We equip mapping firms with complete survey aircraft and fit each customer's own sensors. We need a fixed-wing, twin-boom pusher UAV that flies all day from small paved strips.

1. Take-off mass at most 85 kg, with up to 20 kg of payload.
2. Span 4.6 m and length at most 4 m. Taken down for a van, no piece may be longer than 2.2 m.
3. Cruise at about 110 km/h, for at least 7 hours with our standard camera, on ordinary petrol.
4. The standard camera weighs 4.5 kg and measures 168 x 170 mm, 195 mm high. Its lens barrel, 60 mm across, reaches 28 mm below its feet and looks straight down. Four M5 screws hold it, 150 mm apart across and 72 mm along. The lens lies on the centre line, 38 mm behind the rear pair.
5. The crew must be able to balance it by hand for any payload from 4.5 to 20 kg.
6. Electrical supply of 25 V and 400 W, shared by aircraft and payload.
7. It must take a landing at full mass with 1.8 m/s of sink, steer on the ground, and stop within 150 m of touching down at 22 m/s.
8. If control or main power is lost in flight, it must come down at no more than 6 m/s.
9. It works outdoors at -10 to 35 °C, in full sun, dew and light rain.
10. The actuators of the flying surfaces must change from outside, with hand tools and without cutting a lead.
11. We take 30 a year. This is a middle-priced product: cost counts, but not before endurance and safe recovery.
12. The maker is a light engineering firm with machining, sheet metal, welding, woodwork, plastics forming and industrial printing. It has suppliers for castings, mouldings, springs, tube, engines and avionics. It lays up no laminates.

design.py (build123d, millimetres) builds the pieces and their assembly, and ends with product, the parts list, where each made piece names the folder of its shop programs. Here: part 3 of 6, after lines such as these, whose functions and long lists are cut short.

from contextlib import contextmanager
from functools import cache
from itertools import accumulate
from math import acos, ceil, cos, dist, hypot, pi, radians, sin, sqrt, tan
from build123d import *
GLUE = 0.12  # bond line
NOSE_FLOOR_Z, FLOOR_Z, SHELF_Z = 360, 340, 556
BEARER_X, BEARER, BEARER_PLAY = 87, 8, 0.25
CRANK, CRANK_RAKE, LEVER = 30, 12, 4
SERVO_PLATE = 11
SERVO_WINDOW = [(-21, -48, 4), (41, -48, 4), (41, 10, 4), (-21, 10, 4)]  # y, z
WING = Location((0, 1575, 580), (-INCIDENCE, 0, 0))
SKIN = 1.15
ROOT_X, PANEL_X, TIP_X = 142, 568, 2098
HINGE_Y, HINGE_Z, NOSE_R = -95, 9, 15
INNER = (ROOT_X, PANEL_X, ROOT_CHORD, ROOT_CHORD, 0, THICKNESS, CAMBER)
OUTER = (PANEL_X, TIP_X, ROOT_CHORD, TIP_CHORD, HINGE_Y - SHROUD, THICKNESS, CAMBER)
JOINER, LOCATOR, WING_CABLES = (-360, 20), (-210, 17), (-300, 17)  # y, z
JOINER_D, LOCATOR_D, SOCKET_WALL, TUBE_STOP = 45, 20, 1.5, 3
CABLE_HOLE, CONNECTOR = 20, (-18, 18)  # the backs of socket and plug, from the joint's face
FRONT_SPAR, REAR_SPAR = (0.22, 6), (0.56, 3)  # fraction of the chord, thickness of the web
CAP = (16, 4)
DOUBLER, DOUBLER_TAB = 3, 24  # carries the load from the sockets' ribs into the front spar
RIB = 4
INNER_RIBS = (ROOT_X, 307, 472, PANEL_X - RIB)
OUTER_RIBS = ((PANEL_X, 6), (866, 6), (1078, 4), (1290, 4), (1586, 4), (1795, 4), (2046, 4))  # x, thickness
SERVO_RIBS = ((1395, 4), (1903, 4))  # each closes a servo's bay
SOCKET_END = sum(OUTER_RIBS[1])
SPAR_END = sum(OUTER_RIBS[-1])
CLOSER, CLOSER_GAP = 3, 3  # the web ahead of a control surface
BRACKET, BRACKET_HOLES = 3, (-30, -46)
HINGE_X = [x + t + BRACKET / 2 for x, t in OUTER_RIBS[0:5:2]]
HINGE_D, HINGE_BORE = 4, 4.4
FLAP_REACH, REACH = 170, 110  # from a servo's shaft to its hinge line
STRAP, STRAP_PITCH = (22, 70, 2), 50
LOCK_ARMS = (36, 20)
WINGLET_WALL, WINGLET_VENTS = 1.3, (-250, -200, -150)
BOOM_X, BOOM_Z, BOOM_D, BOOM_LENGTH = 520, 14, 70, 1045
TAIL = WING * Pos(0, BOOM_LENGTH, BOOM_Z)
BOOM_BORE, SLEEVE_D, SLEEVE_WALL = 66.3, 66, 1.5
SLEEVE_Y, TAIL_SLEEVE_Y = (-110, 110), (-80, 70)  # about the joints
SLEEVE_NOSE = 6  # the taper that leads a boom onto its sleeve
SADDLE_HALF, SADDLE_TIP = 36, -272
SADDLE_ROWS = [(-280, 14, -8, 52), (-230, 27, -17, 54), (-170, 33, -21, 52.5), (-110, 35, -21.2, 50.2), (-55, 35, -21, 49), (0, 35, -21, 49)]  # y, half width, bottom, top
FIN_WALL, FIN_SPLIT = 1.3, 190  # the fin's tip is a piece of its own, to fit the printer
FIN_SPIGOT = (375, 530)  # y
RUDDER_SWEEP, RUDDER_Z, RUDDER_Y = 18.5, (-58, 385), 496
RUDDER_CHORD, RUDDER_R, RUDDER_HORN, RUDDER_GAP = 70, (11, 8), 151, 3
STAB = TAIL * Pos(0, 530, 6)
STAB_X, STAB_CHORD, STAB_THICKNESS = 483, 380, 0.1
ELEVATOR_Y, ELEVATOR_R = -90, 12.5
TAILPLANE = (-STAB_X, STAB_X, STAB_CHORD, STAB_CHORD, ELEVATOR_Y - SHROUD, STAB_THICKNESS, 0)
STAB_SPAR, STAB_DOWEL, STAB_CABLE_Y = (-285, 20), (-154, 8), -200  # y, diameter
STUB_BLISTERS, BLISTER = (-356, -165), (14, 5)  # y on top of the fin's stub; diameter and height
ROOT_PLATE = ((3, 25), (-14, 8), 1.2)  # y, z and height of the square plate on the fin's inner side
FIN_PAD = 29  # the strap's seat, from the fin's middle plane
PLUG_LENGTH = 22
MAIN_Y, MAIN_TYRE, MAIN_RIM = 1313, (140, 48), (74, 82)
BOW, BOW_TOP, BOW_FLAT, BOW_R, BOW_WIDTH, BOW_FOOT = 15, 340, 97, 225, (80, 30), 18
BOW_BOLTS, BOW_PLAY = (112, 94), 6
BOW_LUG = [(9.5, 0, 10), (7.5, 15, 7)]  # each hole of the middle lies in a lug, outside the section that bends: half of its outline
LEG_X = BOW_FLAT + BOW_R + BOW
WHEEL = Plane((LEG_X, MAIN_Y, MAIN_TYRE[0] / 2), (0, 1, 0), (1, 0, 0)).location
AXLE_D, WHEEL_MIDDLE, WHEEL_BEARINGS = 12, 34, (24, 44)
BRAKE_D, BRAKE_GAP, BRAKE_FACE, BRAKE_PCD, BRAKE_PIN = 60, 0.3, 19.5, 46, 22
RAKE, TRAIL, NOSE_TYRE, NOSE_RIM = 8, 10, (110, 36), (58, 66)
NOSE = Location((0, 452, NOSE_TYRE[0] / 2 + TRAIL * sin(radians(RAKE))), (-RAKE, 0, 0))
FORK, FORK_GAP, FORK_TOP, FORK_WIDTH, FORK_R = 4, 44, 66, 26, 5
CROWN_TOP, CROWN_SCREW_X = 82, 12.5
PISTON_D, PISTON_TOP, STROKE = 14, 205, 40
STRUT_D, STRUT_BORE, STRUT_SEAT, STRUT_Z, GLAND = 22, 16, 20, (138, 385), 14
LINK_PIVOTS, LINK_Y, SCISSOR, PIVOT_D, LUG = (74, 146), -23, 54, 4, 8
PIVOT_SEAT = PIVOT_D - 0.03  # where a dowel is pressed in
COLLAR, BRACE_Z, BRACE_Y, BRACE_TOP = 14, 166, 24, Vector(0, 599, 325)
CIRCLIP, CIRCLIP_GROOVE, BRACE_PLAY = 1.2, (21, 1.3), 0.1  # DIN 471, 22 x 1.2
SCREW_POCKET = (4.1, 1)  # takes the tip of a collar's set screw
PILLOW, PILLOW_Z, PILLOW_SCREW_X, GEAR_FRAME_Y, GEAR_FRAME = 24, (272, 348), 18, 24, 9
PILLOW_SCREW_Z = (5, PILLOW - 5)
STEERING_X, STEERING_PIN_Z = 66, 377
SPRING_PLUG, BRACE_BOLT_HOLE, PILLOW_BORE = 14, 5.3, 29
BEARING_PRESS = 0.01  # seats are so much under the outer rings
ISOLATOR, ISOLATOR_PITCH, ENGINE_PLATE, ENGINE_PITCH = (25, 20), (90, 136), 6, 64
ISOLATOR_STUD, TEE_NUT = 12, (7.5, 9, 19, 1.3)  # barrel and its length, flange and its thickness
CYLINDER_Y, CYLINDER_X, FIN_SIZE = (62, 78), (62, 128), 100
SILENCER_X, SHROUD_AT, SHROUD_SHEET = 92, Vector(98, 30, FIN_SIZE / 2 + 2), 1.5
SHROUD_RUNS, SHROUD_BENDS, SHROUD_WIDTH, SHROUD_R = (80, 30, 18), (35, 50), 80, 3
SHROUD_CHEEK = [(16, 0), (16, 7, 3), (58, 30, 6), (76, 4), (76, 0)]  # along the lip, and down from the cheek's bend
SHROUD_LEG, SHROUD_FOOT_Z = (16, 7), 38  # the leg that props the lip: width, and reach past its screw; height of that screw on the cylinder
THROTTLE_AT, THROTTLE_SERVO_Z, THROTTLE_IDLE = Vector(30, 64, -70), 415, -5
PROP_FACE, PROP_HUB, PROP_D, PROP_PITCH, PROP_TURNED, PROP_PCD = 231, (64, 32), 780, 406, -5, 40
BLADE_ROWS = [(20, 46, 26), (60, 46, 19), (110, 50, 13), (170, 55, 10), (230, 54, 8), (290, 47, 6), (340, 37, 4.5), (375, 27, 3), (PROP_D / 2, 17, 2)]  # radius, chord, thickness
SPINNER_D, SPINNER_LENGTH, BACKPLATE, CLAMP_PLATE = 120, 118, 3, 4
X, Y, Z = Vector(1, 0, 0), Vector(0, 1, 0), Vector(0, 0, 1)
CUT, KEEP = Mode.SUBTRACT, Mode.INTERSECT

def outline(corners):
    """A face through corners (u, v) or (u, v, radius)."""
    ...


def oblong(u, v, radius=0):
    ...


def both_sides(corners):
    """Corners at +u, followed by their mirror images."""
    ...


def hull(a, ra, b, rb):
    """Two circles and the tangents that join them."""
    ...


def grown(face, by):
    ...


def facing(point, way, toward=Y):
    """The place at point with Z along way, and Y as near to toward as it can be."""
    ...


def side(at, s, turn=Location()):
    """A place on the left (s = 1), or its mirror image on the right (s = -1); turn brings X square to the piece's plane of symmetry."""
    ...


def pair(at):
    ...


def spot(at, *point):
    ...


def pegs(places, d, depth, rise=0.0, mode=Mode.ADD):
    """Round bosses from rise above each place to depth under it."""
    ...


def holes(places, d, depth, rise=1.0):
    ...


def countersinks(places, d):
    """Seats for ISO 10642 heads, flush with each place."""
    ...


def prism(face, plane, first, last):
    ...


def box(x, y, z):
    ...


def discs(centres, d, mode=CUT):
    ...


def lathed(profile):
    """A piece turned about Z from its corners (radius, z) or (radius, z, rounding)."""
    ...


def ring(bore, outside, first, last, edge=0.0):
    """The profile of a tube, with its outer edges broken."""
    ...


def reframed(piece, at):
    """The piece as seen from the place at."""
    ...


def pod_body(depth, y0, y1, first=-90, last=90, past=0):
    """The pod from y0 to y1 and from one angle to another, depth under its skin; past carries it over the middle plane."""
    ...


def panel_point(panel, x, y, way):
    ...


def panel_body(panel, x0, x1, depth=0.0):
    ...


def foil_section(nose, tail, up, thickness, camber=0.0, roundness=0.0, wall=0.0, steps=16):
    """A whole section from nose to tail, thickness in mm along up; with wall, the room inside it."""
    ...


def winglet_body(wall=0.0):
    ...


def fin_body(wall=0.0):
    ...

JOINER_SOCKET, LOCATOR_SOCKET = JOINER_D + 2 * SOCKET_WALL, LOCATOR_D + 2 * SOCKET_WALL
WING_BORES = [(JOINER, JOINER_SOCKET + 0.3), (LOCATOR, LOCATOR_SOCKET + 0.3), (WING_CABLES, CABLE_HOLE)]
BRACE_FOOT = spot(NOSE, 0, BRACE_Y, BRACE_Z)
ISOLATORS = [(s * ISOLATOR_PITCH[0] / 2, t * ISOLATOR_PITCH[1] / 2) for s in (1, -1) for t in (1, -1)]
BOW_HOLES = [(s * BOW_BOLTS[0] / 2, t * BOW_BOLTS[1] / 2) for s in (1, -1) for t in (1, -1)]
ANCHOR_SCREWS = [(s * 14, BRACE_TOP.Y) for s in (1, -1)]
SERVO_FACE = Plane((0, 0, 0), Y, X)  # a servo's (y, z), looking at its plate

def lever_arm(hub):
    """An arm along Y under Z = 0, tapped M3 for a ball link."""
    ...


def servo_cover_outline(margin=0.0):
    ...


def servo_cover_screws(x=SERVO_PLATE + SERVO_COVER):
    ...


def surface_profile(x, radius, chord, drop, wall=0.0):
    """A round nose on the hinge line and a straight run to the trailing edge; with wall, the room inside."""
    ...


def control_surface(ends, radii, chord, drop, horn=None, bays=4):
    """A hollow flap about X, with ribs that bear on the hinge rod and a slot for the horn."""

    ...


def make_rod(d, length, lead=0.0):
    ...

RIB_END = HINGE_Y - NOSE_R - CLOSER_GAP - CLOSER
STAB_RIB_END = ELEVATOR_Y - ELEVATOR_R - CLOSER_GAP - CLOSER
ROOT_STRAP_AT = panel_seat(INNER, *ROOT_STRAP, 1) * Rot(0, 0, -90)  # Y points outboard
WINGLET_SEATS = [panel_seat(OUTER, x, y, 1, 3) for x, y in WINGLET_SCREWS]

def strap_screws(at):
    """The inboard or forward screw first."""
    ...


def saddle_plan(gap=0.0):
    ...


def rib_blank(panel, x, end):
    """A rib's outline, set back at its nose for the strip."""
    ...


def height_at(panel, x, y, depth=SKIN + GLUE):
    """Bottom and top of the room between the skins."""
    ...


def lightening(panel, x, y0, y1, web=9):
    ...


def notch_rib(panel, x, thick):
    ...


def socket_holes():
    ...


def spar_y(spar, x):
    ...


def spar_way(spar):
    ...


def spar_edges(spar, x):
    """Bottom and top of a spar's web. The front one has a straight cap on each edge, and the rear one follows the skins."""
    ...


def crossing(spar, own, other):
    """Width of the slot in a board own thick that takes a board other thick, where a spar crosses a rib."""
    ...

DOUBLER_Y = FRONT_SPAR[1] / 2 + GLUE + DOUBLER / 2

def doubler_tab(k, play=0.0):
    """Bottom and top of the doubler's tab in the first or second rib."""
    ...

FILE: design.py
def make_spar_doubler():
    """Bonded to the front web and both caps, with a tab in each of the sockets' ribs."""
    way = spar_way(FRONT_SPAR)

    def along(x, t):
        """Where the doubler stays just outboard (t = 1) or inboard (-1) of x."""
        return (x - PANEL_X + (DOUBLER_Y + t * DOUBLER / 2) * way.Y) / way.X + t * 0.1

    faces = (sum(OUTER_RIBS[0]), OUTER_RIBS[1][0])
    first, last = along(faces[0], 1), along(faces[1], -1)
    (low0, high0), (low1, high1) = (spar_edges(FRONT_SPAR, x) for x in faces)
    with BuildPart() as doubler:
        with BuildSketch(Plane.XZ):
            add(outline([(first, low0 + GLUE), (last, low1 + GLUE), (last, high1 - GLUE), (first, high0 - GLUE)]))
            add([oblong((along(PANEL_X, 1), first), doubler_tab(0)), oblong((last, along(SOCKET_END, -1)), doubler_tab(1))])
            with Locations(((first + last) / 2, (low0 + high0 + low1 + high1) / 4)):
                with GridLocations(50, 0, 5, 1):
                    Circle(15, mode=CUT)
        extrude(amount=DOUBLER / 2, both=True)
    return doubler.part


def make_wing_rib(k):
    x, thick = (OUTER_RIBS + SERVO_RIBS)[k]
    middle = x + thick / 2
    front, rear = spar_y(FRONT_SPAR, middle), spar_y(REAR_SPAR, middle)
    with BuildPart() as rib:
        with BuildSketch(Plane.YZ):
            add(rib_blank(OUTER, x + thick, RIB_END))
            lightening(OUTER, middle, front + 0.55 * (spar_y((0, 0), middle) - front) - 8, front - 18, 9 if x > SOCKET_END else 13)
            if x > SOCKET_END:
                lightening(OUTER, middle, front + 20, rear - 14, 9 if x < OUTER_RIBS[4][0] else 11)
            notch_rib(OUTER, x, thick)
            for spar, y in ((FRONT_SPAR, front), (REAR_SPAR, rear)):
                half = crossing(spar, thick, spar[1]) / 2
                add(oblong((y - half, y + half), (-50, sum(spar_edges(spar, middle)) / 2)), mode=CUT)
            (low, high), half = spar_edges(FRONT_SPAR, middle), crossing(FRONT_SPAR, thick, CAP[0]) / 2
            add([oblong((front - half, front + half), z) for z in ((-50, low + 0.1), (high - 0.1, 90))], mode=CUT)
            if x < SOCKET_END:
                socket_holes()
                y, half = front + DOUBLER_Y / spar_way(FRONT_SPAR).X, crossing(FRONT_SPAR, thick, DOUBLER) / 2
                add(oblong((y - half, y + half), doubler_tab(k, GLUE)), mode=CUT)
            if x + thick + BRACKET / 2 in HINGE_X:
                discs([(HINGE_Y + y, HINGE_Z) for y in BRACKET_HOLES], 3.4)
        extrude(amount=thick / 2, both=True)
    return rib.part


def make_spar_web(spar):
    """Half-lapped with each rib."""
    stretch, first, last = 1 / spar_way(spar).X, PANEL_X + 1, SPAR_END - 1
    stations = [first + (last - first) * k / 8 for k in range(9)] if spar == REAR_SPAR else [first, last]
    with BuildPart() as web:
        with BuildSketch(Plane.XZ):
            add(outline([((x - PANEL_X) * stretch, spar_edges(spar, x)[top]) for top, way in ((0, 1), (1, -1)) for x in stations[::way]]))
            for x, thick in OUTER_RIBS + SERVO_RIBS:
                u, half = (x + thick / 2 - PANEL_X) * stretch, crossing(spar, spar[1], thick) / 2
                add(oblong((u - half, u + half), (sum(spar_edges(spar, x + thick / 2)) / 2, 90)), mode=CUT)
        extrude(amount=spar[1] / 2, both=True)
    return web.part


CAP_LENGTH = 1492


def cap_place(top):
    a, b = (Vector(x, spar_y(FRONT_SPAR, x), spar_edges(FRONT_SPAR, x)[top] + (top - 0.5) * CAP[1]) for x in (PANEL_X + 2, SPAR_END))
    return facing(a, b - a, Z)


def make_spar_cap():
    with BuildPart() as cap:
        Box(*CAP, CAP_LENGTH, align=(Align.CENTER, Align.CENTER, Align.MIN))
    return cap.part


def closing_web(panel, y, ends, hinges, z):
    """The web ahead of the control surfaces, with a slot for each hinge bracket."""
    edges = [height_at(panel, x, y + CLOSER) for x in ends]
    with BuildPart() as web:
        with BuildSketch(Plane.XZ):
            add(outline([(ends[0], edges[0][0]), (ends[1], edges[1][0]), (ends[1], edges[1][1]), (ends[0], edges[0][1])]))
            add([oblong((x - BRACKET / 2 - 0.2, x + BRACKET / 2 + 0.2), (z - 6.2, z + 6.2)) for x in hinges], mode=CUT)
        extrude(amount=CLOSER / 2, both=True)
    return web.part


def make_wing_closer():
    return closing_web(OUTER, RIB_END, (PANEL_X, SPAR_END), HINGE_X, HINGE_Z)


def make_tube_stop(socket):
    """Closes a socket's outer end, so that the loose tube stays in the middle."""
    return make_rod(socket + 7, TUBE_STOP)


CONNECTOR_BARREL, CONNECTOR_NOSE = CABLE_HOLE / 2 - 0.08, 6.5

def make_connector():
    """The socket, in the face of a joint that lies toward the supply. It has no latch: the joint's tubes guide the plug home, and its strap keeps it there."""
    back, depth = CONNECTOR[0], CONNECTOR_NOSE + 0.5
    return lathed([(0, back), (7.5, back), (7.5, -8), (CONNECTOR_BARREL, -8), (CONNECTOR_BARREL, 0), (8.3, 0), (7.1, -1.2), (7.1, -depth), (0, -depth)])


def make_connector_plug():
    """In the joint's other face. The contacts of both halves are crimped on after the leads are threaded."""
    back = CONNECTOR[1]
    return lathed([(0, -CONNECTOR_NOSE), (5.8, -CONNECTOR_NOSE), (6.8, 1 - CONNECTOR_NOSE), (6.8, 0), (CONNECTOR_BARREL, 0), (CONNECTOR_BARREL, 8), (7.5, 8), (7.5, back), (0, back)])


def make_grommet():
    return lathed([(8, -1.5), (12, -1.5), (12, 0), (CABLE_HOLE / 2 + 0.1, 0), (CABLE_HOLE / 2 + 0.1, BEARER + 1), (8, BEARER + 1)])


def make_strap():
    with BuildPart() as strap:
        with BuildSketch():
            RectangleRounded(*STRAP[:2], 4)
            discs([(0, t * STRAP_PITCH / 2) for t in (1, -1)], 6.6)
        extrude(amount=STRAP[2])
    return strap.part


LOCK_DEPTH = SKIN + GLUE


def make_lock_block():
    """The hard point under a strap's screw, bonded to skin and rib."""
    with BuildPart() as block:
        with BuildSketch():
            add(oblong((-8, 8), (-LOCK_ARMS[0] + 0.1, LOCK_ARMS[1] - 0.1), 1))
            discs([(0, 0)], 7)
        extrude(amount=-12)
    return block.part


@cache
def make_root_stub():
    """The wing's section, from the pod's flank to the root joint."""
    seat = strap_screws(ROOT_STRAP_AT)[0]
    with BuildPart() as room:
        add(panel_body(INNER, 50, ROOT_X - 3, 2.2) & box((0, ROOT_X), (-600, -45), (-50, 90)))
        for centre, d in WING_BORES[:2]:
            holes(facing((ROOT_X, *centre), X), d + 7, 100)
        holes(seat, 15, 14)
    with BuildPart() as stub:
        add(panel_body(INNER, 60, ROOT_X))
        add(room.part, mode=CUT)
        add(WING.inverse() * pod_body(-GLUE, 960, 1610), mode=CUT)
        for centre, d in WING_BORES:
            holes(facing((ROOT_X, *centre), X), d, 100)
        holes(seat, 7, 12)
    return stub.part


BOOM_BOLTS = strap_screws(Pos(0, 0, BOOM_Z + BOOM_D / 2))


def make_boom_saddle():
    """The fairing that carries a boom's sleeve between two ribs of the inner panel."""
    half = INNER_RIBS[3] - BOOM_X - 0.1
    section = (-50, 50, *INNER[2:])
    with BuildPart() as shown:
        loft([Face(Wire.make_ellipse(wide, (top - bottom) / 2, Plane((0, y, (top + bottom) / 2), X, Y))) for y, wide, bottom, top in SADDLE_ROWS])
        add(panel_body(section, -40, 40))
        add(prism(saddle_plan(), Plane.XY, -60, 90), mode=KEEP)
    with BuildPart() as pockets:
        add(panel_body(section, -50, 50, 4) & box((-60, 60), (SADDLE_TIP + 6, SLEEVE_Y[0] - 12), (-60, 90)))
        add(box((-27, 27), (-400, 0), (-60, 90)), mode=CUT)
        add(prism(saddle_plan(-3), Plane.XY, 36, 90), mode=CUT)
        holes(facing((60, *LOCATOR), X), LOCATOR_SOCKET + 7, 120)
    with BuildPart() as saddle:
        add(panel_body(section, -half, half, SKIN + GLUE) & box((-60, 60), (SADDLE_TIP - 8, -18), (-60, 90)))
        add(shown.part)
        add(pockets.part, mode=CUT)
        holes(facing((0, 0, BOOM_Z), Y), BOOM_BORE, -SLEEVE_Y[0])
        holes(facing((0, SLEEVE_Y[0], BOOM_Z + 3), Y), 46, 200)
        holes(facing((60, *LOCATOR), X), LOCATOR_SOCKET + 0.3, 120)
        add([box((-15, 15), (-42, 1), z) for z in ((BOOM_Z + BOOM_D / 2, 90), (-60, BOOM_Z - BOOM_D / 2))], mode=CUT)
        holes(BOOM_BOLTS[0], 6.6, BOOM_D + 1)
    return saddle.part


WINGLET_AT = Pos(TIP_X, 0, 0) * Rot(0, -52, 0) * Rot(0, 0, 9)  # X runs from root to tip


@cache
def make_winglet():
    tongue = box((SPAR_END + 0.1, TIP_X + 9), (-400, RIB_END), (-50, 90))
    rod = facing((TIP_X, HINGE_Y, HINGE_Z), -X)
    seats = [at * Pos(0, 0, -SKIN - GLUE) for at in WINGLET_SEATS]
    with BuildPart() as pocket:
        add(panel_body(OUTER, SPAR_END, TIP_X - 1, SKIN + GLUE + 2) & box((0, 2400), (-400, RIB_END - 2), (-50, 90)))
        holes(seats, 11, 10, 0)
    with BuildPart() as winglet:
        add(winglet_body())
        add(winglet_body(WINGLET_WALL), mode=CUT)
        add(panel_body(OUTER, SPAR_END, TIP_X, SKIN + GLUE) & tongue)
        add(pocket.part, mode=CUT)
        pegs(rod * Pos(0, 0, -1), 12, 17)
        holes(rod, HINGE_D + 0.2, 14)
        holes(seats, 5, 11)
        holes([facing((TIP_X - 2, y, 10), -X) for y in WINGLET_VENTS], 16, 8)
    return reframed(winglet.part, WINGLET_AT)


# ---------------------------------------------------------------- tail


def make_boom():
    with BuildPart() as boom:
        pegs(facing((0, BOOM_LENGTH, 0), Y), BOOM_D, BOOM_LENGTH)
        holes(facing((0, BOOM_LENGTH, 0), Y), BOOM_BORE, BOOM_LENGTH + 1)
        holes(Pos(0, STRAP_PITCH / 2, BOOM_D / 2), 6.6, BOOM_D + 1)
    return boom.part


def make_boom_sleeve():
    with BuildPart() as sleeve:
        pegs(facing((0, SLEEVE_Y[1], 0), Y), SLEEVE_D, SLEEVE_Y[1] - SLEEVE_Y[0])
        holes(facing((0, SLEEVE_Y[1], 0), Y), SLEEVE_D - 2 * SLEEVE_WALL, SLEEVE_Y[1] - SLEEVE_Y[0] + 1)
        holes(strap_screws(Pos(0, 0, SLEEVE_D / 2)), 6.6, SLEEVE_D + 1)
    return sleeve.part


SLEEVE_ROOM, SLEEVE_CORE, BULKHEAD = SLEEVE_D - 2 * SLEEVE_WALL - 2 * GLUE, (13, 72), 4


def make_sleeve_core():
    """Keeps the two bolts from crushing sleeve and boom."""
    width, length = SLEEVE_CORE
    with BuildPart() as core:
        with BuildSketch(Plane.XZ):
            Circle(SLEEVE_ROOM / 2)
            Rectangle(width, SLEEVE_D, mode=KEEP)
        extrude(amount=length / 2, both=True)
        holes(strap_screws(Pos(0, 0, SLEEVE_D / 2)), 6.8, SLEEVE_D + 1)
    return core.part


def make_sleeve_bulkhead():
    """Holds the socket for the tail's leads, and leads the boom on."""
    r, shoulder = CABLE_HOLE / 2, -SLEEVE_NOSE
    return lathed([(r, -BULKHEAD), (24, -BULKHEAD), (28, shoulder - BULKHEAD), (SLEEVE_ROOM / 2, shoulder - BULKHEAD), (SLEEVE_ROOM / 2, shoulder), (SLEEVE_D / 2 - 0.2, shoulder), (SLEEVE_D / 2 - 3, 0), (r, 0)])


def make_boom_bulkhead():
    """Holds the plug inside a boom."""
    return lathed(ring(CABLE_HOLE, BOOM_BORE - 2 * GLUE, 0, BULKHEAD))


# A rudder's frame: X down its hinge line from the horn, Y aft, Z outboard
RUDDER_UP = Vector(0, sin(radians(RUDDER_SWEEP)), cos(radians(RUDDER_SWEEP)))
RUDDER_AT = Plane(Vector(0, RUDDER_Y, RUDDER_Z[0]) + RUDDER_UP * RUDDER_HORN, -RUDDER_UP, X).location
RUDDER_ENDS = (RUDDER_HORN - (RUDDER_Z[1] - RUDDER_Z[0]) / RUDDER_UP.Z, RUDDER_HORN)  # top and bottom, on the hinge line
RUDDER_SERVO = RUDDER_AT * Pos(-LEVER / 2, -REACH, -4.5) * Rot(2.5, 0, 0) * Plane((0, 0, 0), -Z, -X).location
RUDDER_ROD = (RUDDER_ENDS[0] - 30, RUDDER_ENDS[1] + 22)
ROD_SEAT, PUSH_HOLE = RUDDER_AT * facing((RUDDER_ROD[1], 0, 0), -X), 2.5  # the rod stands on a shoulder, over a hole for pushing it out
STAB_IN_FIN = Pos(-BOOM_X, 0, 0) * TAIL.inverse() * STAB
FIN_STRAP_AT = STAB_IN_FIN * facing((BOOM_X + FIN_PAD, STAB_SPAR[0] + STRAP_PITCH / 2, 0), X)
THRUST, RUDDER_PLAY = 4, (2.5, 0.3)  # how far the hinge's bosses reach into the rudder, and its end play above and below


def rudder_radius(x):
    return RUDDER_R[1] + (RUDDER_R[0] - RUDDER_R[1]) * (x - RUDDER_ENDS[0]) / (RUDDER_ENDS[1] - RUDDER_ENDS[0])


def rudder_slab(gap=0.0):
    return box((-60, 60), (300, 900), (RUDDER_Z[0] + gap, RUDDER_Z[1] - gap))


def thrust_faces(plays=(0, 0)):
    """The places of the two bosses that the rudder turns between, Z toward it."""
    return [RUDDER_AT * facing((x + t * (THRUST + 2 + play), 0, 0), X * t) for x, t, play in zip(RUDDER_ENDS, (1, -1), plays)]


def fin_deck(z0, z1):
    return box((-60, 60), (-10, 900), (z0, z1))


def spigot(margin=0.0):
    return oblong((-7 - margin, 7 + margin), (FIN_SPIGOT[0] - margin, FIN_SPIGOT[1] + margin), 6.5 + margin)


@cache
def whole_fin():
    """The left fin in the tail's frame, with its stub for the stabilizer, its servo bay and the cove for the rudder."""
    inner_face = STAB_X - BOOM_X
    spar, dowel, cable, rod = (STAB_IN_FIN * facing((STAB_X, y, 0), -X) for y in (STAB_SPAR[0], STAB_DOWEL[0], STAB_CABLE_Y, ELEVATOR_Y))
    section = (0, 1, STAB_CHORD, STAB_CHORD, 0, STAB_THICKNESS, 0)
    bay = RUDDER_SERVO * SERVO_FACE.location
    with BuildPart() as cove:
        add(RUDDER_AT * box((-500, 300), (-7, 200), (-60, 60)))
        first, last = RUDDER_ENDS[0] - 20, RUDDER_ENDS[1] + 20
        add(Solid.make_cone(rudder_radius(first) + 1.2, rudder_radius(last) + 1.2, last - first, Plane(RUDDER_AT * facing((first, 0, 0), X))))
        add(rudder_slab(), mode=KEEP)
        holes(thrust_faces(), 9, 20, 0)
    with BuildPart() as room:
        add(fin_body(FIN_WALL))
        add((RUDDER_AT * box((-500, 300), (-16, 200), (-60, 60))) & box((-60, 60), (300, 900), (RUDDER_Z[0] - 30, 900)), mode=CUT)
        add(box((-60, 60), (0, TAIL_SLEEVE_Y[1] + 3), (-100, 100)), mode=CUT)
        add(fin_deck(FIN_SPLIT - 4, FIN_SPLIT + 4) - prism(spigot(), Plane.XY, 0, 400), mode=CUT)
        add(prism(servo_cover_outline(3), bay, SERVO_PLATE - 2.5, 30), mode=CUT)
        holes([RUDDER_SERVO * at for at in servo_cover_screws(SERVO_PLATE)], 8, 10)
        holes(spar, STAB_SPAR[1] + 7, 90)
        holes(strap_screws(FIN_STRAP_AT)[1], 14, 14)
        add(prism(oblong((-13, 13), (-37, 37), 6), FIN_STRAP_AT, -9, 0), mode=CUT)
        holes([dowel, rod], 14, 32)
    blisters = [STAB_IN_FIN * Pos(panel_point(TAILPLANE, STAB_X + BLISTER[0] / 2 + 1, y, 1)) for y in STUB_BLISTERS]
    blister = lathed([(0, -4), (BLISTER[0] / 2, -4), (BLISTER[0] / 2, BLISTER[1], 4), (0, BLISTER[1])])
    with BuildPart() as plate:
        pegs(facing((0, 40, 0), Y), BOOM_D + 2 * ROOT_PLATE[2], 40)
        add(prism(oblong(*ROOT_PLATE[:2], 2), Plane.YZ, -60, -28), mode=KEEP)
    with BuildPart() as fin:
        add(fin_body())
        add(plate.part)
        add(STAB_IN_FIN * panel_body(section, STAB_X, BOOM_X))
        add([at * blister for at in blisters])
        add(prism(oblong((-12, 12), (-36, 36), 5), FIN_STRAP_AT, -8, 0))
        add(room.part, mode=CUT)
        add(cove.part, mode=CUT)
        add(prism(oblong((-12.1, 12.1), (-36.1, 36.1), 5), FIN_STRAP_AT, 0, 10), mode=CUT)
        holes(facing((0, 0, 0), -Y), BOOM_BORE, TAIL_SLEEVE_Y[1])
        holes(facing((0, 0, -1), -Y), 56, TAIL_SLEEVE_Y[1] + 8)
        add(prism(servo_cover_outline(0.5), bay, SERVO_PLATE, 30), mode=CUT)
        add(prism(outline(SERVO_WINDOW), bay, 0, 30), mode=CUT)
        holes([RUDDER_SERVO * at for at in servo_cover_screws(SERVO_PLATE)], 2.3, 9)
        holes(spar, STAB_SPAR[1] + 0.3, FIN_PAD - 4 - inner_face)
        holes(strap_screws(FIN_STRAP_AT)[0], 6.6, 6)
        holes(strap_screws(FIN_STRAP_AT)[1], 7, 12)
        holes(dowel, STAB_DOWEL[1] + 0.3, 26)
        holes(rod, HINGE_D + 0.2, 26)
        holes(cable, CABLE_HOLE, -inner_face)
        holes(ROD_SEAT, HINGE_D + 0.2, 0, 600)
        holes(ROD_SEAT, PUSH_HOLE, 90)
    return fin.part


@cache
def make_fin():
    with BuildPart() as fin:
        add(whole_fin() & fin_deck(-200, FIN_SPLIT))
    return fin.part


def make_fin_tip():
    with BuildPart() as tip:
        add(whole_fin() & fin_deck(FIN_SPLIT, 500))
        for margin, top, depth in ((1.5, FIN_SPLIT + 2, 2), (-0.2, FIN_SPLIT, 10)):
            with BuildSketch(Plane.XY.offset(top)):
                add(spigot(margin))
                add(spigot(-1.7), mode=CUT)
            extrude(amount=-depth)
    return tip.part


@cache
def make_rudder():
    first, last = RUDDER_ENDS[0] - 25, RUDDER_ENDS[1] + 5
    radii = (rudder_radius(first), rudder_radius(last))
    shell = control_surface((first, last), radii, RUDDER_CHORD, 0, 0)
    solid = Solid.make_loft([surface_profile(x, r - 0.5, RUDDER_CHORD - 0.5, 0).outer_wire() for x, r in zip((first, last), radii)], ruled=True)
    back = RUDDER_AT.inverse()
    with BuildPart() as rudder:
        add(shell)
        add(solid - back * rudder_slab(RUDDER_GAP + 3))
        pegs([back * at for at in thrust_faces(RUDDER_PLAY)], 13, 12, 3)
        add(back * rudder_slab(RUDDER_GAP), mode=KEEP)
        holes([back * at for at in thrust_faces(RUDDER_PLAY)], 10, 20, 0)
        holes(facing((last, 0, 0), X), HINGE_BORE, last - first)
        holes(facing((last, 42, 0), X), 4.2, last - first)
    return rudder.part


def make_stab_rib():
    with BuildPart() as rib:
        with BuildSketch(Plane.YZ):
            add(rib_blank(TAILPLANE, 0, STAB_RIB_END))
            lightening(TAILPLANE, 0, -262, -220, 6)
            lightening(TAILPLANE, 0, -355, -306, 6)
            notch_rib(TAILPLANE, 0, RIB)
            discs([(STAB_SPAR[0], 0)], STAB_SPAR[1] + 0.3)
            discs([(STAB_CABLE_Y, 0)], CABLE_HOLE)
            discs([(STAB_DOWEL[0], 0)], STAB_DOWEL[1] + 0.3)
            discs([(ELEVATOR_Y + y, 0) for y in BRACKET_HOLES], 3.4)
        extrude(amount=RIB / 2, both=True)
    return rib.part


def make_stab_closer():
    return closing_web(TAILPLANE, STAB_RIB_END, (-STAB_X, STAB_X), [0], 0)


SPAR_PLUG = [(3, -PLUG_LENGTH), (7.9, -PLUG_LENGTH), (8.4, -PLUG_LENGTH + 0.5), (8.4, -2), (9.9, -2), (9.9, -0.5), (9.4, 0), (3, 0)]


def make_spar_plug():
    return lathed(SPAR_PLUG)


# ---------------------------------------------------------------- main gear

BOW_LEG = BOW_TOP - BOW - BOW_R - MAIN_TYRE[0] / 2 + BOW_FOOT  # the straight below each bend
FAIRING_HOLES = [Pos(0, t * BOW_BOLTS[1] / 2, BOW_TOP) for t in (1, -1)]


def bow_width(angle):
    return BOW_WIDTH[0] + (BOW_WIDTH[1] - BOW_WIDTH[0]) * angle / 90


def bow_place(angle):
    """The middle of the left leg's section, so far round its bend; Z runs along the leg and Y aft."""
    turn = radians(angle)
    return facing((BOW_FLAT + (BOW_R + BOW / 2) * sin(turn), 0, BOW_TOP - BOW - BOW_R + (BOW_R + BOW / 2) * cos(turn)), (cos(turn), 0, -sin(turn)))


def bow_holes():
    """Place and diameter of the bolt holes, axle holes and holes for the brakes' screws."""
    wheel = Pos(0, -MAIN_Y, 0) * WHEEL
    return [(Pos(x, y, BOW_TOP), 6.6) for x, y in BOW_HOLES] + [(at, AXLE_D) for at in pair(wheel)] + [(at, 4.5) for at in pair(wheel * Pos(0, BRAKE_PIN, 0))]


def bow_middle():
    """The flat between the bends, with a lug for each bolt and for each of the fairing's screws."""
    half = BOW_WIDTH[0] / 2
    edge = [(x + u, half + v, r) for x in (BOW_BOLTS[0] / 2, 0, -BOW_BOLTS[0] / 2) for u, v, r in both_sides(BOW_LUG)]
    return [(BOW_FLAT, half), *edge, (-BOW_FLAT, half)]


def make_main_bow():
    with BuildPart() as leg:
        with BuildSketch(Plane.XZ):
            with Locations((BOW_FLAT, BOW_TOP - BOW - BOW_R)):
                Circle(BOW_R + BOW)
                Circle(BOW_R, mode=CUT)
                Rectangle(300, 300, align=Align.MIN, mode=KEEP)
        extrude(amount=BOW_WIDTH[0], both=True)
        add(Solid.make_loft([(bow_place(a) * oblong((-BOW, BOW), (-bow_width(a) / 2, bow_width(a) / 2))).outer_wire() for a in range(-10, 101, 10)]), mode=KEEP)
        foot = MAIN_TYRE[0] / 2 - BOW_FOOT
        add(prism(outline(both_sides([(BOW_WIDTH[1] / 2, foot, 12), (BOW_WIDTH[1] / 2, foot + BOW_LEG)])), Plane.YZ, LEG_X - BOW, LEG_X))
    with BuildPart() as bow:
        with BuildSketch(Plane.XY.offset(BOW_TOP - BOW)):
            add(outline(bow_middle() + [(-x, -y, *r) for x, y, *r in bow_middle()]))
        extrude(amount=BOW)
        add([leg.part, leg.part.mirror(Plane.YZ)])
        for at, d in bow_holes():
            holes(at, d, BOW + 1)
        holes(FAIRING_HOLES, 4, BOW + 1)
    return bow.part


def make_leg_band(angle):
    """Holds the brake's lead to the leg's front edge."""
    half = bow_width(angle - 1.5) / 2
    inside = outline([(-BOW / 2 - 0.15, half, 0.1), (-BOW / 2 - 0.15, -half - 0.1, 0.1), (-2, -half - 4.4, 1), (2, -half - 4.4, 1), (BOW / 2 + 0.05, -half - 0.1, 0.1), (BOW / 2 + 0.05, half, 0.1)])
    with BuildPart() as band:
        with BuildSketch():
            add(grown(inside, 0.6))
            add(inside, mode=CUT)
        extrude(amount=5, both=True)
    return band.part


# Takes bearings 6001; M10 toward the leg and M8 outside, each with its relief
MAIN_AXLE = [(0, -31), (4, -31), (5, -30), (5, -17), (4, -17), (4, -14.5), (5.48, -14.5), (5.98, -14), (5.98, 3), (8, 3), (8.5, 3.5), (8.5, 23.5), (8, 24), (6, 24), (6, 51), (5.5, 51.5), (3.1, 51.5), (3.1, 54.5), (4, 54.5), (4, 63), (3, 64), (0, 64)]
AXLE_SOCKET, AXLE_PILOT = (5, 6), (5.1, 8)  # across flats and depth, for a key to ISO 2936; diameter and depth of its drilling
MAIN_SEAT, NOSE_SEAT, PILLOW_SEAT = ((d - BEARING_PRESS) / 2 for d in (28, 22, 32))
MAIN_HUB = [(12, 32), (MAIN_SEAT, 32), (MAIN_SEAT, 24), (14.5, 23.5), (33, 23.5), (33, 12), (40.5, 12), (41, 12.5), (41, 15), (37, 15), (37, 53), (41, 53), (41, 55.5), (40.5, 56), (36, 56), (32, 52), (14.5, 52), (MAIN_SEAT, 51.5), (MAIN_SEAT, 44), (12, 44)]
BRAKE_SCREWS = [Rot(0, 0, 90 + 120 * k) * facing((BRAKE_PCD / 2, 0, BRAKE_FACE), -Z) for k in range(3)]
HUB_POCKETS = [Rot(0, 0, 90 + 120 * k + a) * Pos(23.5, 0, 52) for k in range(3) for a in (38, 82)]
HUB_POCKET = (14, 24)


def make_main_axle():
    """A key in its inner end holds it while either nut is turned."""
    (flats, depth), end = AXLE_SOCKET, MAIN_AXLE[0][1]
    plain = lathed(MAIN_AXLE)
    with BuildPart() as axle:
        add(plain)
        holes(facing((0, 0, end), -Z), *AXLE_PILOT)
        with BuildSketch(Plane.XY.offset(end)):
            RegularPolygon(flats / 2 + 0.02, 6, major_radius=False)
        extrude(amount=depth, mode=CUT)
    return axle.part


def make_main_hub():
    with BuildPart() as hub:
        add(lathed(MAIN_HUB))
        holes(HUB_POCKETS, *HUB_POCKET)
        holes(BRAKE_SCREWS, 3, 13)
    return hub.part


def make_tyre(size, rim, middle):
    (d, width), seat = size, rim[0] / 2
    bead, shoulder = width / 2 - 5, 0.38 * width
    half = [(seat, bead), (rim[1] / 2 + 0.5, bead), (rim[1] / 2 + 4.5, width / 2, 4), (d / 2, width / 2, shoulder), (d / 2, 3.5), (d / 2 - 1.2, 3.5), (d / 2 - 1.2, 2), (d / 2, 2)]
    return lathed([(r, middle + z, *k) for r, z, *k in half] + [(r, middle - z, *k) for r, z, *k in half[::-1]])


def make_brake_magnet():
    with BuildPart() as magnet:
        add(lathed([(6.05, 0), (BRAKE_D / 2, 0), (BRAKE_D / 2, BRAKE_FACE - BRAKE_GAP), (13, BRAKE_FACE - BRAKE_GAP), (13, 3), (6.05, 3)]))
        holes(facing((0, BRAKE_PIN, 0), -Z), 4, 9)
    return magnet.part


def make_brake_disc():
    with BuildPart() as disc:
        add(lathed(ring(30, BRAKE_D, BRAKE_FACE, BRAKE_FACE + 4)))
        holes(BRAKE_SCREWS, 3.4, 5)
        countersinks(BRAKE_SCREWS, 3)
    return disc.part


MAIN_SPACER = ring(12.1, 16, 0, WHEEL_BEARINGS[1] - WHEEL_BEARINGS[0] - 8, 0.3)
NOSE_SPACER = ring(8.1, 12, 0, 10, 0.3)


# ---------------------------------------------------------------- nose gear

# Takes bearings 608
NOSE_HUB = [(9.5, -5), (NOSE_SEAT, -5), (NOSE_SEAT, -11.5), (11.5, -12), (23, -12), (27, -16), (32.5, -16), (33, -15.5), (33, -13), (29, -13), (29, 13), (33, 13), (33, 15.5), (32.5, 16), (27, 16), (23, 12), (11.5, 12), (NOSE_SEAT, 11.5), (NOSE_SEAT, 5), (9.5, 5)]
NOSE_WHEEL = NOSE * facing((0, TRAIL, 0), X)
FORK_SCREWS, FORK_SPLIT = [(CROWN_SCREW_X, y) for y in (-5, 5)], 6
FORK_LEG = [(-FORK_WIDTH / 2, 48, 20), (TRAIL - 9.5, -10, 8), (TRAIL + 11, -10, 8), (FORK_WIDTH / 2, 48, 20)]  # y, z
CROWN_FLOOR = 4
GLAND_THREAD, GLAND_FLATS = 18, 19  # M18 x 1; for an open spanner


def make_fork_leg():
    """The fork is two legs, since the brake can't close so deep a U."""
    out, under = FORK_GAP / 2 + FORK, FORK_TOP - FORK
    with BuildPart() as leg:
        with BuildSketch(Plane.XZ):
            add(outline([(out, -20), (out, FORK_TOP, FORK_R + FORK), (FORK_SPLIT, FORK_TOP), (FORK_SPLIT, under), (out - FORK, under, FORK_R), (out - FORK, -20)]))
        extrude(amount=40, both=True)
        with BuildSketch(Plane.YZ):
            add(outline([(-FORK_WIDTH / 2, FORK_TOP + 1), *FORK_LEG, (FORK_WIDTH / 2, FORK_TOP + 1)]))
        extrude(amount=40, mode=KEEP)
        holes(facing((out, TRAIL, 0), X), 8.1, FORK + 1)
        holes([Pos(*centre, FORK_TOP) for centre in FORK_SCREWS], 4.5, FORK + 1)
    return leg.part


CROWN = both_sides([(LUG / 2 + 0.2, LINK_Y + 8.5, 2.1), (LUG / 2 + 0.2, LINK_Y - 5), (8, LINK_Y - 5, 1), (8, -13, 3), (19, -7, 3), (19, 7, 3), (8, 13, 3)])


def make_fork_crown():
    with BuildPart() as crown_block:
        with BuildSketch(Plane.XY.offset(FORK_TOP)):
            add(outline(CROWN))
            discs([(0, 0)], 6.6)
            discs(both_sides(FORK_SCREWS), 4)
        extrude(amount=CROWN_TOP - FORK_TOP)
        holes(Pos(0, 0, CROWN_TOP), PISTON_D + 0.02, CROWN_TOP - FORK_TOP - CROWN_FLOOR)
        holes(facing((8, LINK_Y, LINK_PIVOTS[0]), X), PIVOT_SEAT, 17)
    return crown_block.part


PISTON_FOOT = FORK_TOP + CROWN_FLOOR
PISTON = [(3, PISTON_FOOT), (6.5, PISTON_FOOT), (7, PISTON_FOOT + 0.5), (7, STRUT_Z[0] + GLAND), (7.9, STRUT_Z[0] + GLAND), (7.9, PISTON_TOP - 0.5), (7.4, PISTON_TOP), (0, PISTON_TOP), (0, PISTON_FOOT + 15), (3, PISTON_FOOT + 15)]
# Takes bearings 6804 above its shoulder
STRUT = [(9, STRUT_Z[0]), (10.5, STRUT_Z[0]), (11, STRUT_Z[0] + 0.5), (11, PILLOW_Z[0]), (10, PILLOW_Z[0]), (10, STRUT_Z[1] - 0.5), (9.5, STRUT_Z[1]), (8, STRUT_Z[1]), (8, STRUT_Z[0] + GLAND + 3), (9, STRUT_Z[0] + GLAND + 3)]
STRUT_GLAND = [(7.03, -4), (10.5, -4), (11, -3.5), (11, 0), (8.25, 0), (8.25, 2), (9, 2), (9, GLAND - 0.7), (8.3, GLAND), (7.03, GLAND)]
SPRING_PLUG_PROFILE = ring(0, STRUT_BORE - 0.2, STRUT_Z[1] - SPRING_PLUG, STRUT_Z[1], 0.5)
BRACE_BUSH = ring(STRUT_D + 0.1, 25.05, -COLLAR / 2, COLLAR / 2, 0.3)
STROKE_STOP = ring(PISTON_D - 0.4, 20, CROWN_TOP, STRUT_Z[0] - 4 - STROKE, 0.5)
STEERING_PIN = facing((14, 0, STEERING_PIN_Z), X)
# The spring gives 150 to 650 N. The tube is packed with damping grease, which the piston's long head shears in its 0.1 gap
STRUT_SPRING = (15.4, 3, STRUT_Z[1] - SPRING_PLUG - PISTON_TOP)  # outside, wire, fitted length
BRACE_FACES = [BRACE_Z + t * (COLLAR / 2 + BRACE_PLAY) for t in (-1, 1)]
CIRCLIP_GROOVES = [(BRACE_FACES[0] - CIRCLIP_GROOVE[1], BRACE_FACES[0]), (BRACE_FACES[1], BRACE_FACES[1] + CIRCLIP_GROOVE[1])]


def pinned(profile):
    with BuildPart() as piece:
        add(lathed(profile))
        holes(STEERING_PIN, PIVOT_D + 0.1, 29)
    return piece.part


def collar_plan(outside, reach):
    """A disc with a lug toward +Y."""
    with BuildSketch() as plan:
        Circle(outside / 2)
        add(outline([(-LUG / 2, 0), (LUG / 2, 0), (LUG / 2, reach + 5.5, 1), (-LUG / 2, reach + 5.5, 1)]))
        fillet([v for v in plan.vertices() if abs(hypot(v.X, v.Y) - outside / 2) < 0.01 and abs(abs(v.X) - LUG / 2) < 0.01], 2.2)
    return plan.sketch.face()


LINK_COLLAR = (30, STRUT_D + 0.03, -LINK_Y, PIVOT_D + 0.03)  # outside, bore, reach, cross hole
BRACE_COLLAR = (31, 25, BRACE_Y, BRACE_BOLT_HOLE)
COLLAR_SCREWS = pair(facing((STRUT_D / 2 + 4, 0, 0), X))
SCREW_POCKETS = pair(facing((STRUT_D / 2, 0, LINK_PIVOTS[1]), X))


def make_strut_tube():
    """Two circlips hold the brace's bush at its height, and two pockets clock the link collar."""
    plain = pinned(STRUT)
    grooves = [lathed(ring(CIRCLIP_GROOVE[0], STRUT_D + 2, *z)) for z in CIRCLIP_GROOVES]
    with BuildPart() as tube:
        add(plain)
        add(grooves, mode=CUT)
        holes(SCREW_POCKETS, *SCREW_POCKET)
    return tube.part


def make_strut_gland():
    plain = lathed(STRUT_GLAND)
    with BuildPart() as gland:
        add(plain)
        add([box(sorted((s * GLAND_FLATS / 2, s * STRUT_D)), (-STRUT_D, STRUT_D), (STRUT_GLAND[0][1], 0)) for s in (1, -1)], mode=CUT)
    return gland.part


def make_circlip():
    bore = CIRCLIP_GROOVE[0]
    with BuildPart() as clip:
        with BuildSketch():
            discs([(0, 0.6)], bore + 4.4, Mode.ADD)
            add(oblong((-5.5, 5.5), (-bore / 2 - 4.2, 0), 2))
            discs([(0, 0)], bore)
            add(oblong((-1, 1), (-bore, 0)), mode=CUT)
            discs([(s * 3.2, -bore / 2 - 1.9) for s in (1, -1)], 2)
        extrude(amount=CIRCLIP)
    return clip.part


def make_collar(sizes):
    outside, bore, reach, cross = sizes
    plan = collar_plan(outside, reach)
    with BuildPart() as collar:
        add(prism(plan, Plane.XY, -COLLAR / 2, COLLAR / 2))
        holes(Pos(0, 0, COLLAR / 2), bore, COLLAR + 1)
        holes(facing((LUG / 2, reach, 0), X), cross, LUG + 1)
        if sizes == LINK_COLLAR:
            holes(COLLAR_SCREWS, 4, 6)
    return collar.part


UPPER_LINK = (SCISSOR, 3, PIVOT_SEAT, 5.5)  # centres, thickness, holes, end radius
LOWER_LINK = (SCISSOR, LUG, PIVOT_D + 0.03, 5.5)
BRACE_STAY = (round((BRACE_TOP - BRACE_FOOT).length, 2), 3, BRACE_BOLT_HOLE, 6)


def make_flat_link(sizes):
    centres, thick, hole, end = sizes
    with BuildPart() as link:
        with BuildSketch():
            add(hull((0, 0), end, (0, centres), end))
            discs([(0, 0), (0, centres)], hole)
        extrude(amount=thick / 2, both=True)
    return link.part


ANCHOR_BASE, ANCHOR_LUG = (42, 22, 6), (LUG, 16, 21)


def make_brace_anchor():
    """Hangs under the payload floor."""
    with BuildPart() as anchor:
        with BuildSketch():
            RectangleRounded(*ANCHOR_BASE[:2], 4)
            discs([(x, 0) for x, _ in ANCHOR_SCREWS], 5)
        extrude(amount=ANCHOR_BASE[2])
        with BuildSketch():
            RectangleRounded(*ANCHOR_LUG[:2], 1)
        extrude(amount=ANCHOR_LUG[2])
        holes(facing((LUG / 2, 0, FLOOR_Z - BRACE_TOP.Z), X), BRACE_BOLT_HOLE, LUG + 1)
    return anchor.part


PILLOW_PLAN = both_sides([(21, -21, 19), (25, GEAR_FRAME_Y, 1)])
PILLOW_SCREWS = [facing((s * PILLOW_SCREW_X, GEAR_FRAME_Y, z), Y) for s in (1, -1) for z in PILLOW_SCREW_Z]


def make_pillow_block():
    """Seat for a bearing 6804."""
    with BuildPart() as block:
        with BuildSketch():
            add(outline(PILLOW_PLAN))
            discs([(0, 0)], PILLOW_BORE)
        extrude(amount=PILLOW)
        add(lathed([(0, PILLOW - 7), (PILLOW_SEAT, PILLOW - 7), (PILLOW_SEAT, PILLOW - 0.5), (16.5, PILLOW), (0, PILLOW)]), mode=CUT)
        holes(PILLOW_SCREWS, 5, 11)
    return block.part


STEERING_HUB = (28, STRUT_Z[1] - PILLOW_Z[1] - PILLOW, 23)  # outside, height, the step that bears on the inner ring


def make_steering_arm():
    outside, height, step = STEERING_HUB
    with BuildPart() as lever:
        with BuildSketch(Plane.XY.offset(-LEVER)) as plan:
            Circle(outside / 2 + 1)
            add(hull((0, 0), 9, (0, CRANK), 4))
            fillet([v for v in plan.vertices() if abs(hypot(v.X, v.Y) - outside / 2 - 1) < 0.01 and v.Y > 1], 4)
            discs([(0, CRANK)], 3)
        extrude(amount=LEVER)
        pegs(Pos(), outside, height - 1)
        pegs(Pos(), step, height)
        holes(Pos(), STRUT_SEAT + 0.02, height + 1)
        holes(Pos(0, 0, -STRUT_Z[1]) * STEERING_PIN, PIVOT_SEAT, outside + 1)
    return lever.part


# ---------------------------------------------------------------- engine and propeller

ENGINE_BOLTS = [(s * ENGINE_PITCH / 2, t * ENGINE_PITCH / 2) for s in (1, -1) for t in (1, -1)]
CYLINDERS = [Pos(0, CYLINDER_Y[0], 0), Pos(0, CYLINDER_Y[1], 0)]
AFT = facing((0, 0, 0), Y)
SHROUD_SCREWS = [Pos(SHROUD_AT + X * x) for x in (-18, 18)]
# The underside of a shroud's lip, where it leaves its bend: Y runs forward up the lip, and Z down from it
SHROUD_LIP = Pos(0, -SHROUD_RUNS[1] / 2, SHROUD_R + SHROUD_SHEET) * Rot(180 - SHROUD_BENDS[0], 0, 0) * Pos(0, 0, SHROUD_R + SHROUD_SHEET)
SHROUD_KNEE = spot(SHROUD_LIP, 0, SHROUD_RUNS[0], SHROUD_R)  # the centre of the leg's bend
SHROUD_FOOT = facing((SHROUD_AT.X, SHROUD_AT.Y + SHROUD_KNEE.Y - SHROUD_R, SHROUD_FOOT_Z), -Y)
SILENCER_SCREWS = [facing((SILENCER_X, y, -FIN_SIZE / 2 - 4), -Z) for y in (-19, 19)]
SILENCER_DEPTH, GENERATOR = 50, (150, 165, 200)


def on_cylinders(places):
    return [at * side(p, s) for at, s in zip(CYLINDERS, (1, -1)) for p in places]

def make_engine():
    """Crankcase, finned barrels and carburettor of the opposed twin."""
    first, last = CYLINDER_X
    with BuildPart() as barrel:
        pegs(facing((last, 0, 0), X), 58, last - 20)
        add([prism(oblong((-FIN_SIZE / 2, FIN_SIZE / 2), (-FIN_SIZE / 2, FIN_SIZE / 2), 22), Plane.YZ, x, x + 3) for x in range(first, last, 7)])
        add(box((72, last - 2), (SHROUD_AT.Y - 7, SHROUD_AT.Y + 7), (10, SHROUD_AT.Z)))
        pegs(SHROUD_FOOT, 14, 30)
        add(box((SILENCER_X - 16, SILENCER_X + 16), (-26, 26), (-FIN_SIZE / 2 - 4, -15)))
        add(prism(oblong((-36, 36), (-36, 36), 8), Plane.YZ, 36, 48))
    with BuildPart() as engine:
        add(AFT * lathed([(0, 8), (42, 8), (42, 122, 10), (26, 150, 10), (26, GENERATOR[2]), (10.05, GENERATOR[2]), (10.05, 160), (0, 160)]))
        add(prism(oblong((-42, 42), (-42, 42), 10), Plane.XZ, -14, 0))
        add([CYLINDERS[0] * barrel.part, CYLINDERS[1] * barrel.part.mirror(Plane.YZ)])
        add(prism(oblong((-20, 20), (THROTTLE_AT.Y - 22, THROTTLE_AT.Y + 22), 4), Plane.XY, -92, -35))
        add(Solid.make_cone(14, 21, 20, Plane((0, THROTTLE_AT.Y, -92), X, -Z)))
        holes(facing((0, THROTTLE_AT.Y, -112), -Z), 22, 30)
        holes(facing(THROTTLE_AT, X), 6.06, 46)
        holes([facing((x, 0, z), -Y) for x, z in ENGINE_BOLTS], 6, 13)
        holes(on_cylinders([*SHROUD_SCREWS, SHROUD_FOOT]), 4, 10)
        holes(on_cylinders(SILENCER_SCREWS), 5, 13)
        holes(on_cylinders([facing((SILENCER_X, 0, -FIN_SIZE / 2 - 4), -Z)]), 22, 14)
    return engine.part


HEAD = 34


def make_cylinder_head():
    with BuildPart() as head:
        with BuildSketch():
            RectangleRounded(FIN_SIZE, FIN_SIZE, 24)
        extrude(amount=HEAD)
        fillet(head.edges().group_by(Axis.Z)[-1], 16)
        with BuildSketch(Plane.XY.offset(8)):
            with GridLocations(11, 0, 8, 1):
                Rectangle(5, FIN_SIZE + 2)
            Circle(17, mode=CUT)
        extrude(amount=HEAD, mode=CUT)
        holes(Pos(0, 0, HEAD), 20, 14)
    return head.part


def make_plug_cap():
    with BuildPart() as cap:
        add(lathed([(0, -14), (9.9, -14), (9.9, 16, 5), (0, 16)]))
        pegs(facing((0, -26, 6), -Y), 11, 26)
    return cap.part


def make_generator():
    d, first, last = GENERATOR
    with BuildPart() as stator:
        add(lathed([(26, first), (d / 2, first, 8), (d / 2, last + 14, 5), (38, last + 14), (38, last), (26, last)]))
        holes([Rot(0, 0, 30 * k) * Pos(57, 0, last + 14) for k in range(12)], 17, 60)
    return stator.part


PROP_BOLTS = [Rot(0, 0, 60 * k) * Pos(PROP_PCD / 2, 0, 0) for k in range(6)]
PILOT, PILOT_BORE = 70, 12.03


def make_crankshaft():
    """The shaft's end with the generator's rotor and the propeller's driver."""
    rotor = GENERATOR[2] - PROP_FACE
    with BuildPart() as shaft:
        add(lathed([(0, -70), (10, -70), (10, rotor + 0.5), (37, rotor + 0.5), (37, -16), (PROP_HUB[0] / 2, -14), (PROP_HUB[0] / 2, 0), (6, 0), (6, PILOT), (2.5, PILOT), (2.5, PILOT - 16), (0, PILOT - 16)]))
        holes(PROP_BOLTS, 5, 14)
    return shaft.part


def make_throttle_shaft():
    arm = lever_arm(11)
    with BuildPart() as shaft:
        extrude(arm, amount=LEVER)
        pegs(Pos(), 10, 9.8)
        pegs(Pos(), 6, 45.8)
    return shaft.part


def make_engine_plate():
    x, z = ISOLATORS[0]
    with BuildPart() as plate:
        with BuildSketch(Plane.XZ):
            add(outline([(0, -z + 22, 12)] + [(x + 6, -z - 19, 12), (x + 16, -z + 4, 12), (44, 0, 60), (x + 16, z - 4, 12), (x + 6, z + 19, 12), (0, z - 22, 12), (-x - 6, z + 19, 12), (-x - 16, z - 4, 12), (-44, 0, 60), (-x - 16, -z + 4, 12), (-x - 6, -z - 19, 12)]))
            discs(ISOLATORS + ENGINE_BOLTS, 6.6)
            discs([(0, 0)], 56)
        extrude(amount=ENGINE_PLATE)
    return plate.part


def make_isolator():
    """Its stud is turned into the firewall's tee nut from the engine's side."""
    d, height = ISOLATOR
    return lathed([(0, -ISOLATOR_STUD), (3, -ISOLATOR_STUD), (3, 0), (d / 2, 0), (d / 2, 2), (d / 2 - 2, height / 2, 20), (d / 2, height - 2), (d / 2, height), (3, height), (3, 11), (0, 11)])


def make_tee_nut():
    barrel, length, flange, thick = TEE_NUT
    r = barrel / 2 + 0.04
    return lathed([(3, -length), (r, -length), (r, 0), (flange / 2, 0), (flange / 2, thick), (3, thick)])


def make_silencer():
    with BuildPart() as can:
        add(prism(oblong((-23, 23), (-SILENCER_DEPTH, 0), 15), Plane.XZ, -72, 40))
        outlet = facing((0, 52, -SILENCER_DEPTH + 5), -Z)
        pegs(outlet, 22, 0, 145)
        holes(outlet, 19, 20, 146)
        holes(facing((0, 62, -25), Y), 30, 74, 0)
        holes(Pos(), 22, 20)
        holes([Pos(0, at.position.Y, 0) for at in SILENCER_SCREWS], 5.5, SILENCER_DEPTH + 1)
    return can.part


def make_cooling_shroud():
    """A scoop that turns the air down through a cylinder's fins. Cheeks stiffen its lip, and a leg props it on the barrel."""
    (lip, flat, tail), (up, down) = SHROUD_RUNS, (radians(a) for a in SHROUD_BENDS)
    t, r, out = SHROUD_SHEET, SHROUD_R, SHROUD_WIDTH / 2
    front, back = -flat / 2 - (r + t) * tan(up / 2), flat / 2 + r * tan(down / 2)
    reach, drop = lip + (r + t) * tan(up / 2), tail + r * tan(down / 2)
    a, b = (front - reach * cos(up), reach * sin(up)), (back + drop * cos(down), -drop * sin(down))
    (width, past), foot, knee = SHROUD_LEG, Pos(-SHROUD_AT) * SHROUD_FOOT, tan(pi / 4 + up / 2)
    inner, outer = ((SHROUD_KNEE.Y - q, SHROUD_KNEE.Z + q * knee, q) for q in (r, r + t))
    with BuildPart() as cheek:
        add(prism(outline([(out - r - t, -t), (out, -t, r + t), (out, lip), (out - t, lip), (out - t, 0, r), (out - r - t, 0)]), Plane.XZ, -lip, 0))
        add(prism(outline([(y, z + r if z else -t, *corner) for y, z, *corner in SHROUD_CHEEK]), Plane.YZ, 0, SHROUD_WIDTH), mode=KEEP)
    with BuildPart() as shroud:
        with BuildSketch(Plane.YZ):
            add(outline([
                a, (front, 0, r + t), (back, 0, r), b,
                (b[0] + t * sin(down), b[1] + t * cos(down)), (back + t * tan(down / 2), t, r + t), (front + t * tan(up / 2), t, r), (a[0] + t * sin(up), a[1] + t * cos(up)),
            ]))
        extrude(amount=out - r - t, both=True)
        with BuildSketch(Plane.YZ):
            add(outline([a, inner, (inner[0], foot.position.Z - past), (outer[0], foot.position.Z - past), outer, (a[0] + t * sin(up), a[1] + t * cos(up))]))
        extrude(amount=width / 2, both=True)
        add([SHROUD_LIP * cheek.part, SHROUD_LIP * cheek.part.mirror(Plane.YZ)])
        holes([Pos(-SHROUD_AT) * at for at in (*SHROUD_SCREWS, SHROUD_FOOT)], 4.5, 1, t + 1)
    return shroud.part


def make_propeller():
    """Two blades of constant pitch; the upper one moves toward the left wing."""
    d, height = PROP_HUB
    middle, sections = BACKPLATE + height / 2, []
    for radius, chord, thick in BLADE_ROWS:
        along = Vector(max(radius, 125), 0, -PROP_PITCH / (2 * pi)).normalized() if radius > d / 2 else X
        centre = Vector(0, -radius, middle)
        sections.append(foil_section(centre + along * (0.45 * chord), centre - along * (0.55 * chord), Y.cross(along), thick, 0.02, 0.6, steps=10))
    blade = Solid.make_loft(sections)
    with BuildPart() as propeller:
        pegs(Pos(0, 0, BACKPLATE), d, 0, height)
        add([blade, Rot(0, 0, 180) * blade])
        holes(Pos(), 12.1, 0, 50)
        holes(PROP_BOLTS, 5.3, 0, 50)
    return propeller.part


def prop_disc(d, thick):
    with BuildPart() as disc:
        with BuildSketch():
            Circle(d / 2)
            discs([(0, 0)], PILOT_BORE)
            discs(PROP_BOLTS, 5.3)
        extrude(amount=thick)
    return disc.part


def make_spinner_plate():
    """Its rim centres the spinner."""
    return prop_disc(SPINNER_D - 2.1, BACKPLATE)


def make_clamp_plate():
    return prop_disc(PROP_HUB[0] - 6, CLAMP_PLATE)


SPINNER_SEAT = SPINNER_LENGTH - 8


def make_spinner():
    r, tip = SPINNER_D / 2, SPINNER_LENGTH
    with BuildPart() as cone:
        with BuildSketch(Plane.XZ):
            with BuildLine():
                ThreePointArc((r, BACKPLATE), (r - 13, 66), (7, tip))
                Polyline((7, tip), (4.6, tip), (4.6, SPINNER_SEAT), (2.7, SPINNER_SEAT), (2.7, SPINNER_SEAT - 4), (19, SPINNER_SEAT - 4))
                ThreePointArc((19, SPINNER_SEAT - 4), (r - 14.7, 66), (r - 2.2, BACKPLATE))
                Polyline((r - 2.2, BACKPLATE), (r - 1, BACKPLATE), (r - 1, 0), (r, 0), (r, BACKPLATE))
            make_face()
        revolve(axis=Axis.Z)
        add(prism(oblong((-27, 27), (-20, BACKPLATE + PROP_HUB[1] + 2), 8), Plane.XZ, -80, 80), mode=CUT)
    return cone.part


# ---------------------------------------------------------------- standard parts

SCREW_HEADS = {3: (5.5, 5.7, 1.65, 2.5), 4: (7, 7.6, 2.2, 3), 5: (8.5, 9.5, 2.75, 4), 6: (10, 10.5, 3.3, 5), 8: (13, 14, 4.4, 6)}  # cap head, button head and its height, key
NUTS = {5: (8, 4.7, 6.2), 6: (10, 5.2, 7), 8: (13, 6.8, 9.2), 10: (16, 8.4, 11.4), 12: (18, 10.8, 14.4)}  # across flats, hexagon, with the nylon ring
WASHERS = {5: (5.3, 10, 1), 6: (6.4, 12, 1.6), 8: (8.4, 16, 1.6), 10: (10.5, 20, 2)}
BEARINGS = {"6001": (12, 17.1, 28, 8), "608": (8, 12.5, 22, 7), "6804": (20, 23.8, 32, 7)}  # bore, inner ring, outside, width


def screw(d, length, head, top, key):
    with BuildPart() as piece:
        add(lathed([(0, -length), (0.4 * d, -length), (d / 2, -length + 0.1 * d), *head, (0, top)]))
        with BuildSketch(Plane.XY.offset(top)):
            RegularPolygon(key / 2, 6, major_radius=False)
        extrude(amount=-0.4 * d, mode=CUT)
    return piece.part


def make_cap_screw(d, length):
    r = SCREW_HEADS[d][0] / 2
    return screw(d, length, [(d / 2, 0), (r, 0), (r, 0.9 * d), (r - 0.1 * d, d)], d, SCREW_HEADS[d][3])


def make_button_screw(d, length):
    _, head, height, key = SCREW_HEADS[d]
    return screw(d, length, [(d / 2, 0), (head / 2, 0), (head / 2, 0.6 * height, 0.4 * height), (0.24 * head, height)], height, 0.8 * key)


def make_flush_screw(d, length):
    return screw(d, length, [(d / 2, -0.62 * d), (1.12 * d, 0)], 0, 0.8 * SCREW_HEADS[d][3])


def make_set_screw(d, length):
    return screw(d, length, [(d / 2, 0)], 0, d / 2)


def make_tapping_screw(length):
    with BuildPart() as piece:
        add(lathed([(0, -length), (0.3, -length), (1.45, -length + 2.3), (1.45, 0), (2.75, 0), (2.75, 2.4, 1), (0, 2.4)]))
        add([box((-1.4, 1.4), (-0.3, 0.3), (1.2, 3)), box((-0.3, 0.3), (-1.4, 1.4), (1.2, 3))], mode=CUT)
    return piece.part


def make_nut(d, thin=False):
    flats, height, whole = NUTS[d]
    with BuildPart() as nut:
        with BuildSketch():
            RegularPolygon(flats / 2, 6, major_radius=False)
        extrude(amount=d / 2 if thin else height)
        if not thin:
            pegs(Pos(), 0.94 * flats, 0, whole)
        holes(Pos(), d, 1, whole + 1)
    return nut.part


WING_NUT = (12, 8, 30, 15, 2.5)  # DIN 315, M6: boss and its height; span, height and thickness of the wings


def make_wing_nut():
    boss, high, span, top, thick = WING_NUT
    with BuildPart() as nut:
        add(lathed([(0, 0), (boss / 2, 0), (boss / 2 - 1, high), (0, high)]))
        with BuildSketch(Plane.XZ):
            add(outline(both_sides([(4, 1), (span / 2, 6, 4), (span / 2, top, 4), (8, top, 3), (4.5, high - 1)])))
        extrude(amount=thick / 2, both=True)
        holes(Pos(), 6, 1, top)
    return nut.part


def make_washer(d):
    return lathed(ring(*WASHERS[d][:2], 0, WASHERS[d][2]))


def make_insert(d, length):
    return lathed(ring(d, d + 1, -length, 0))
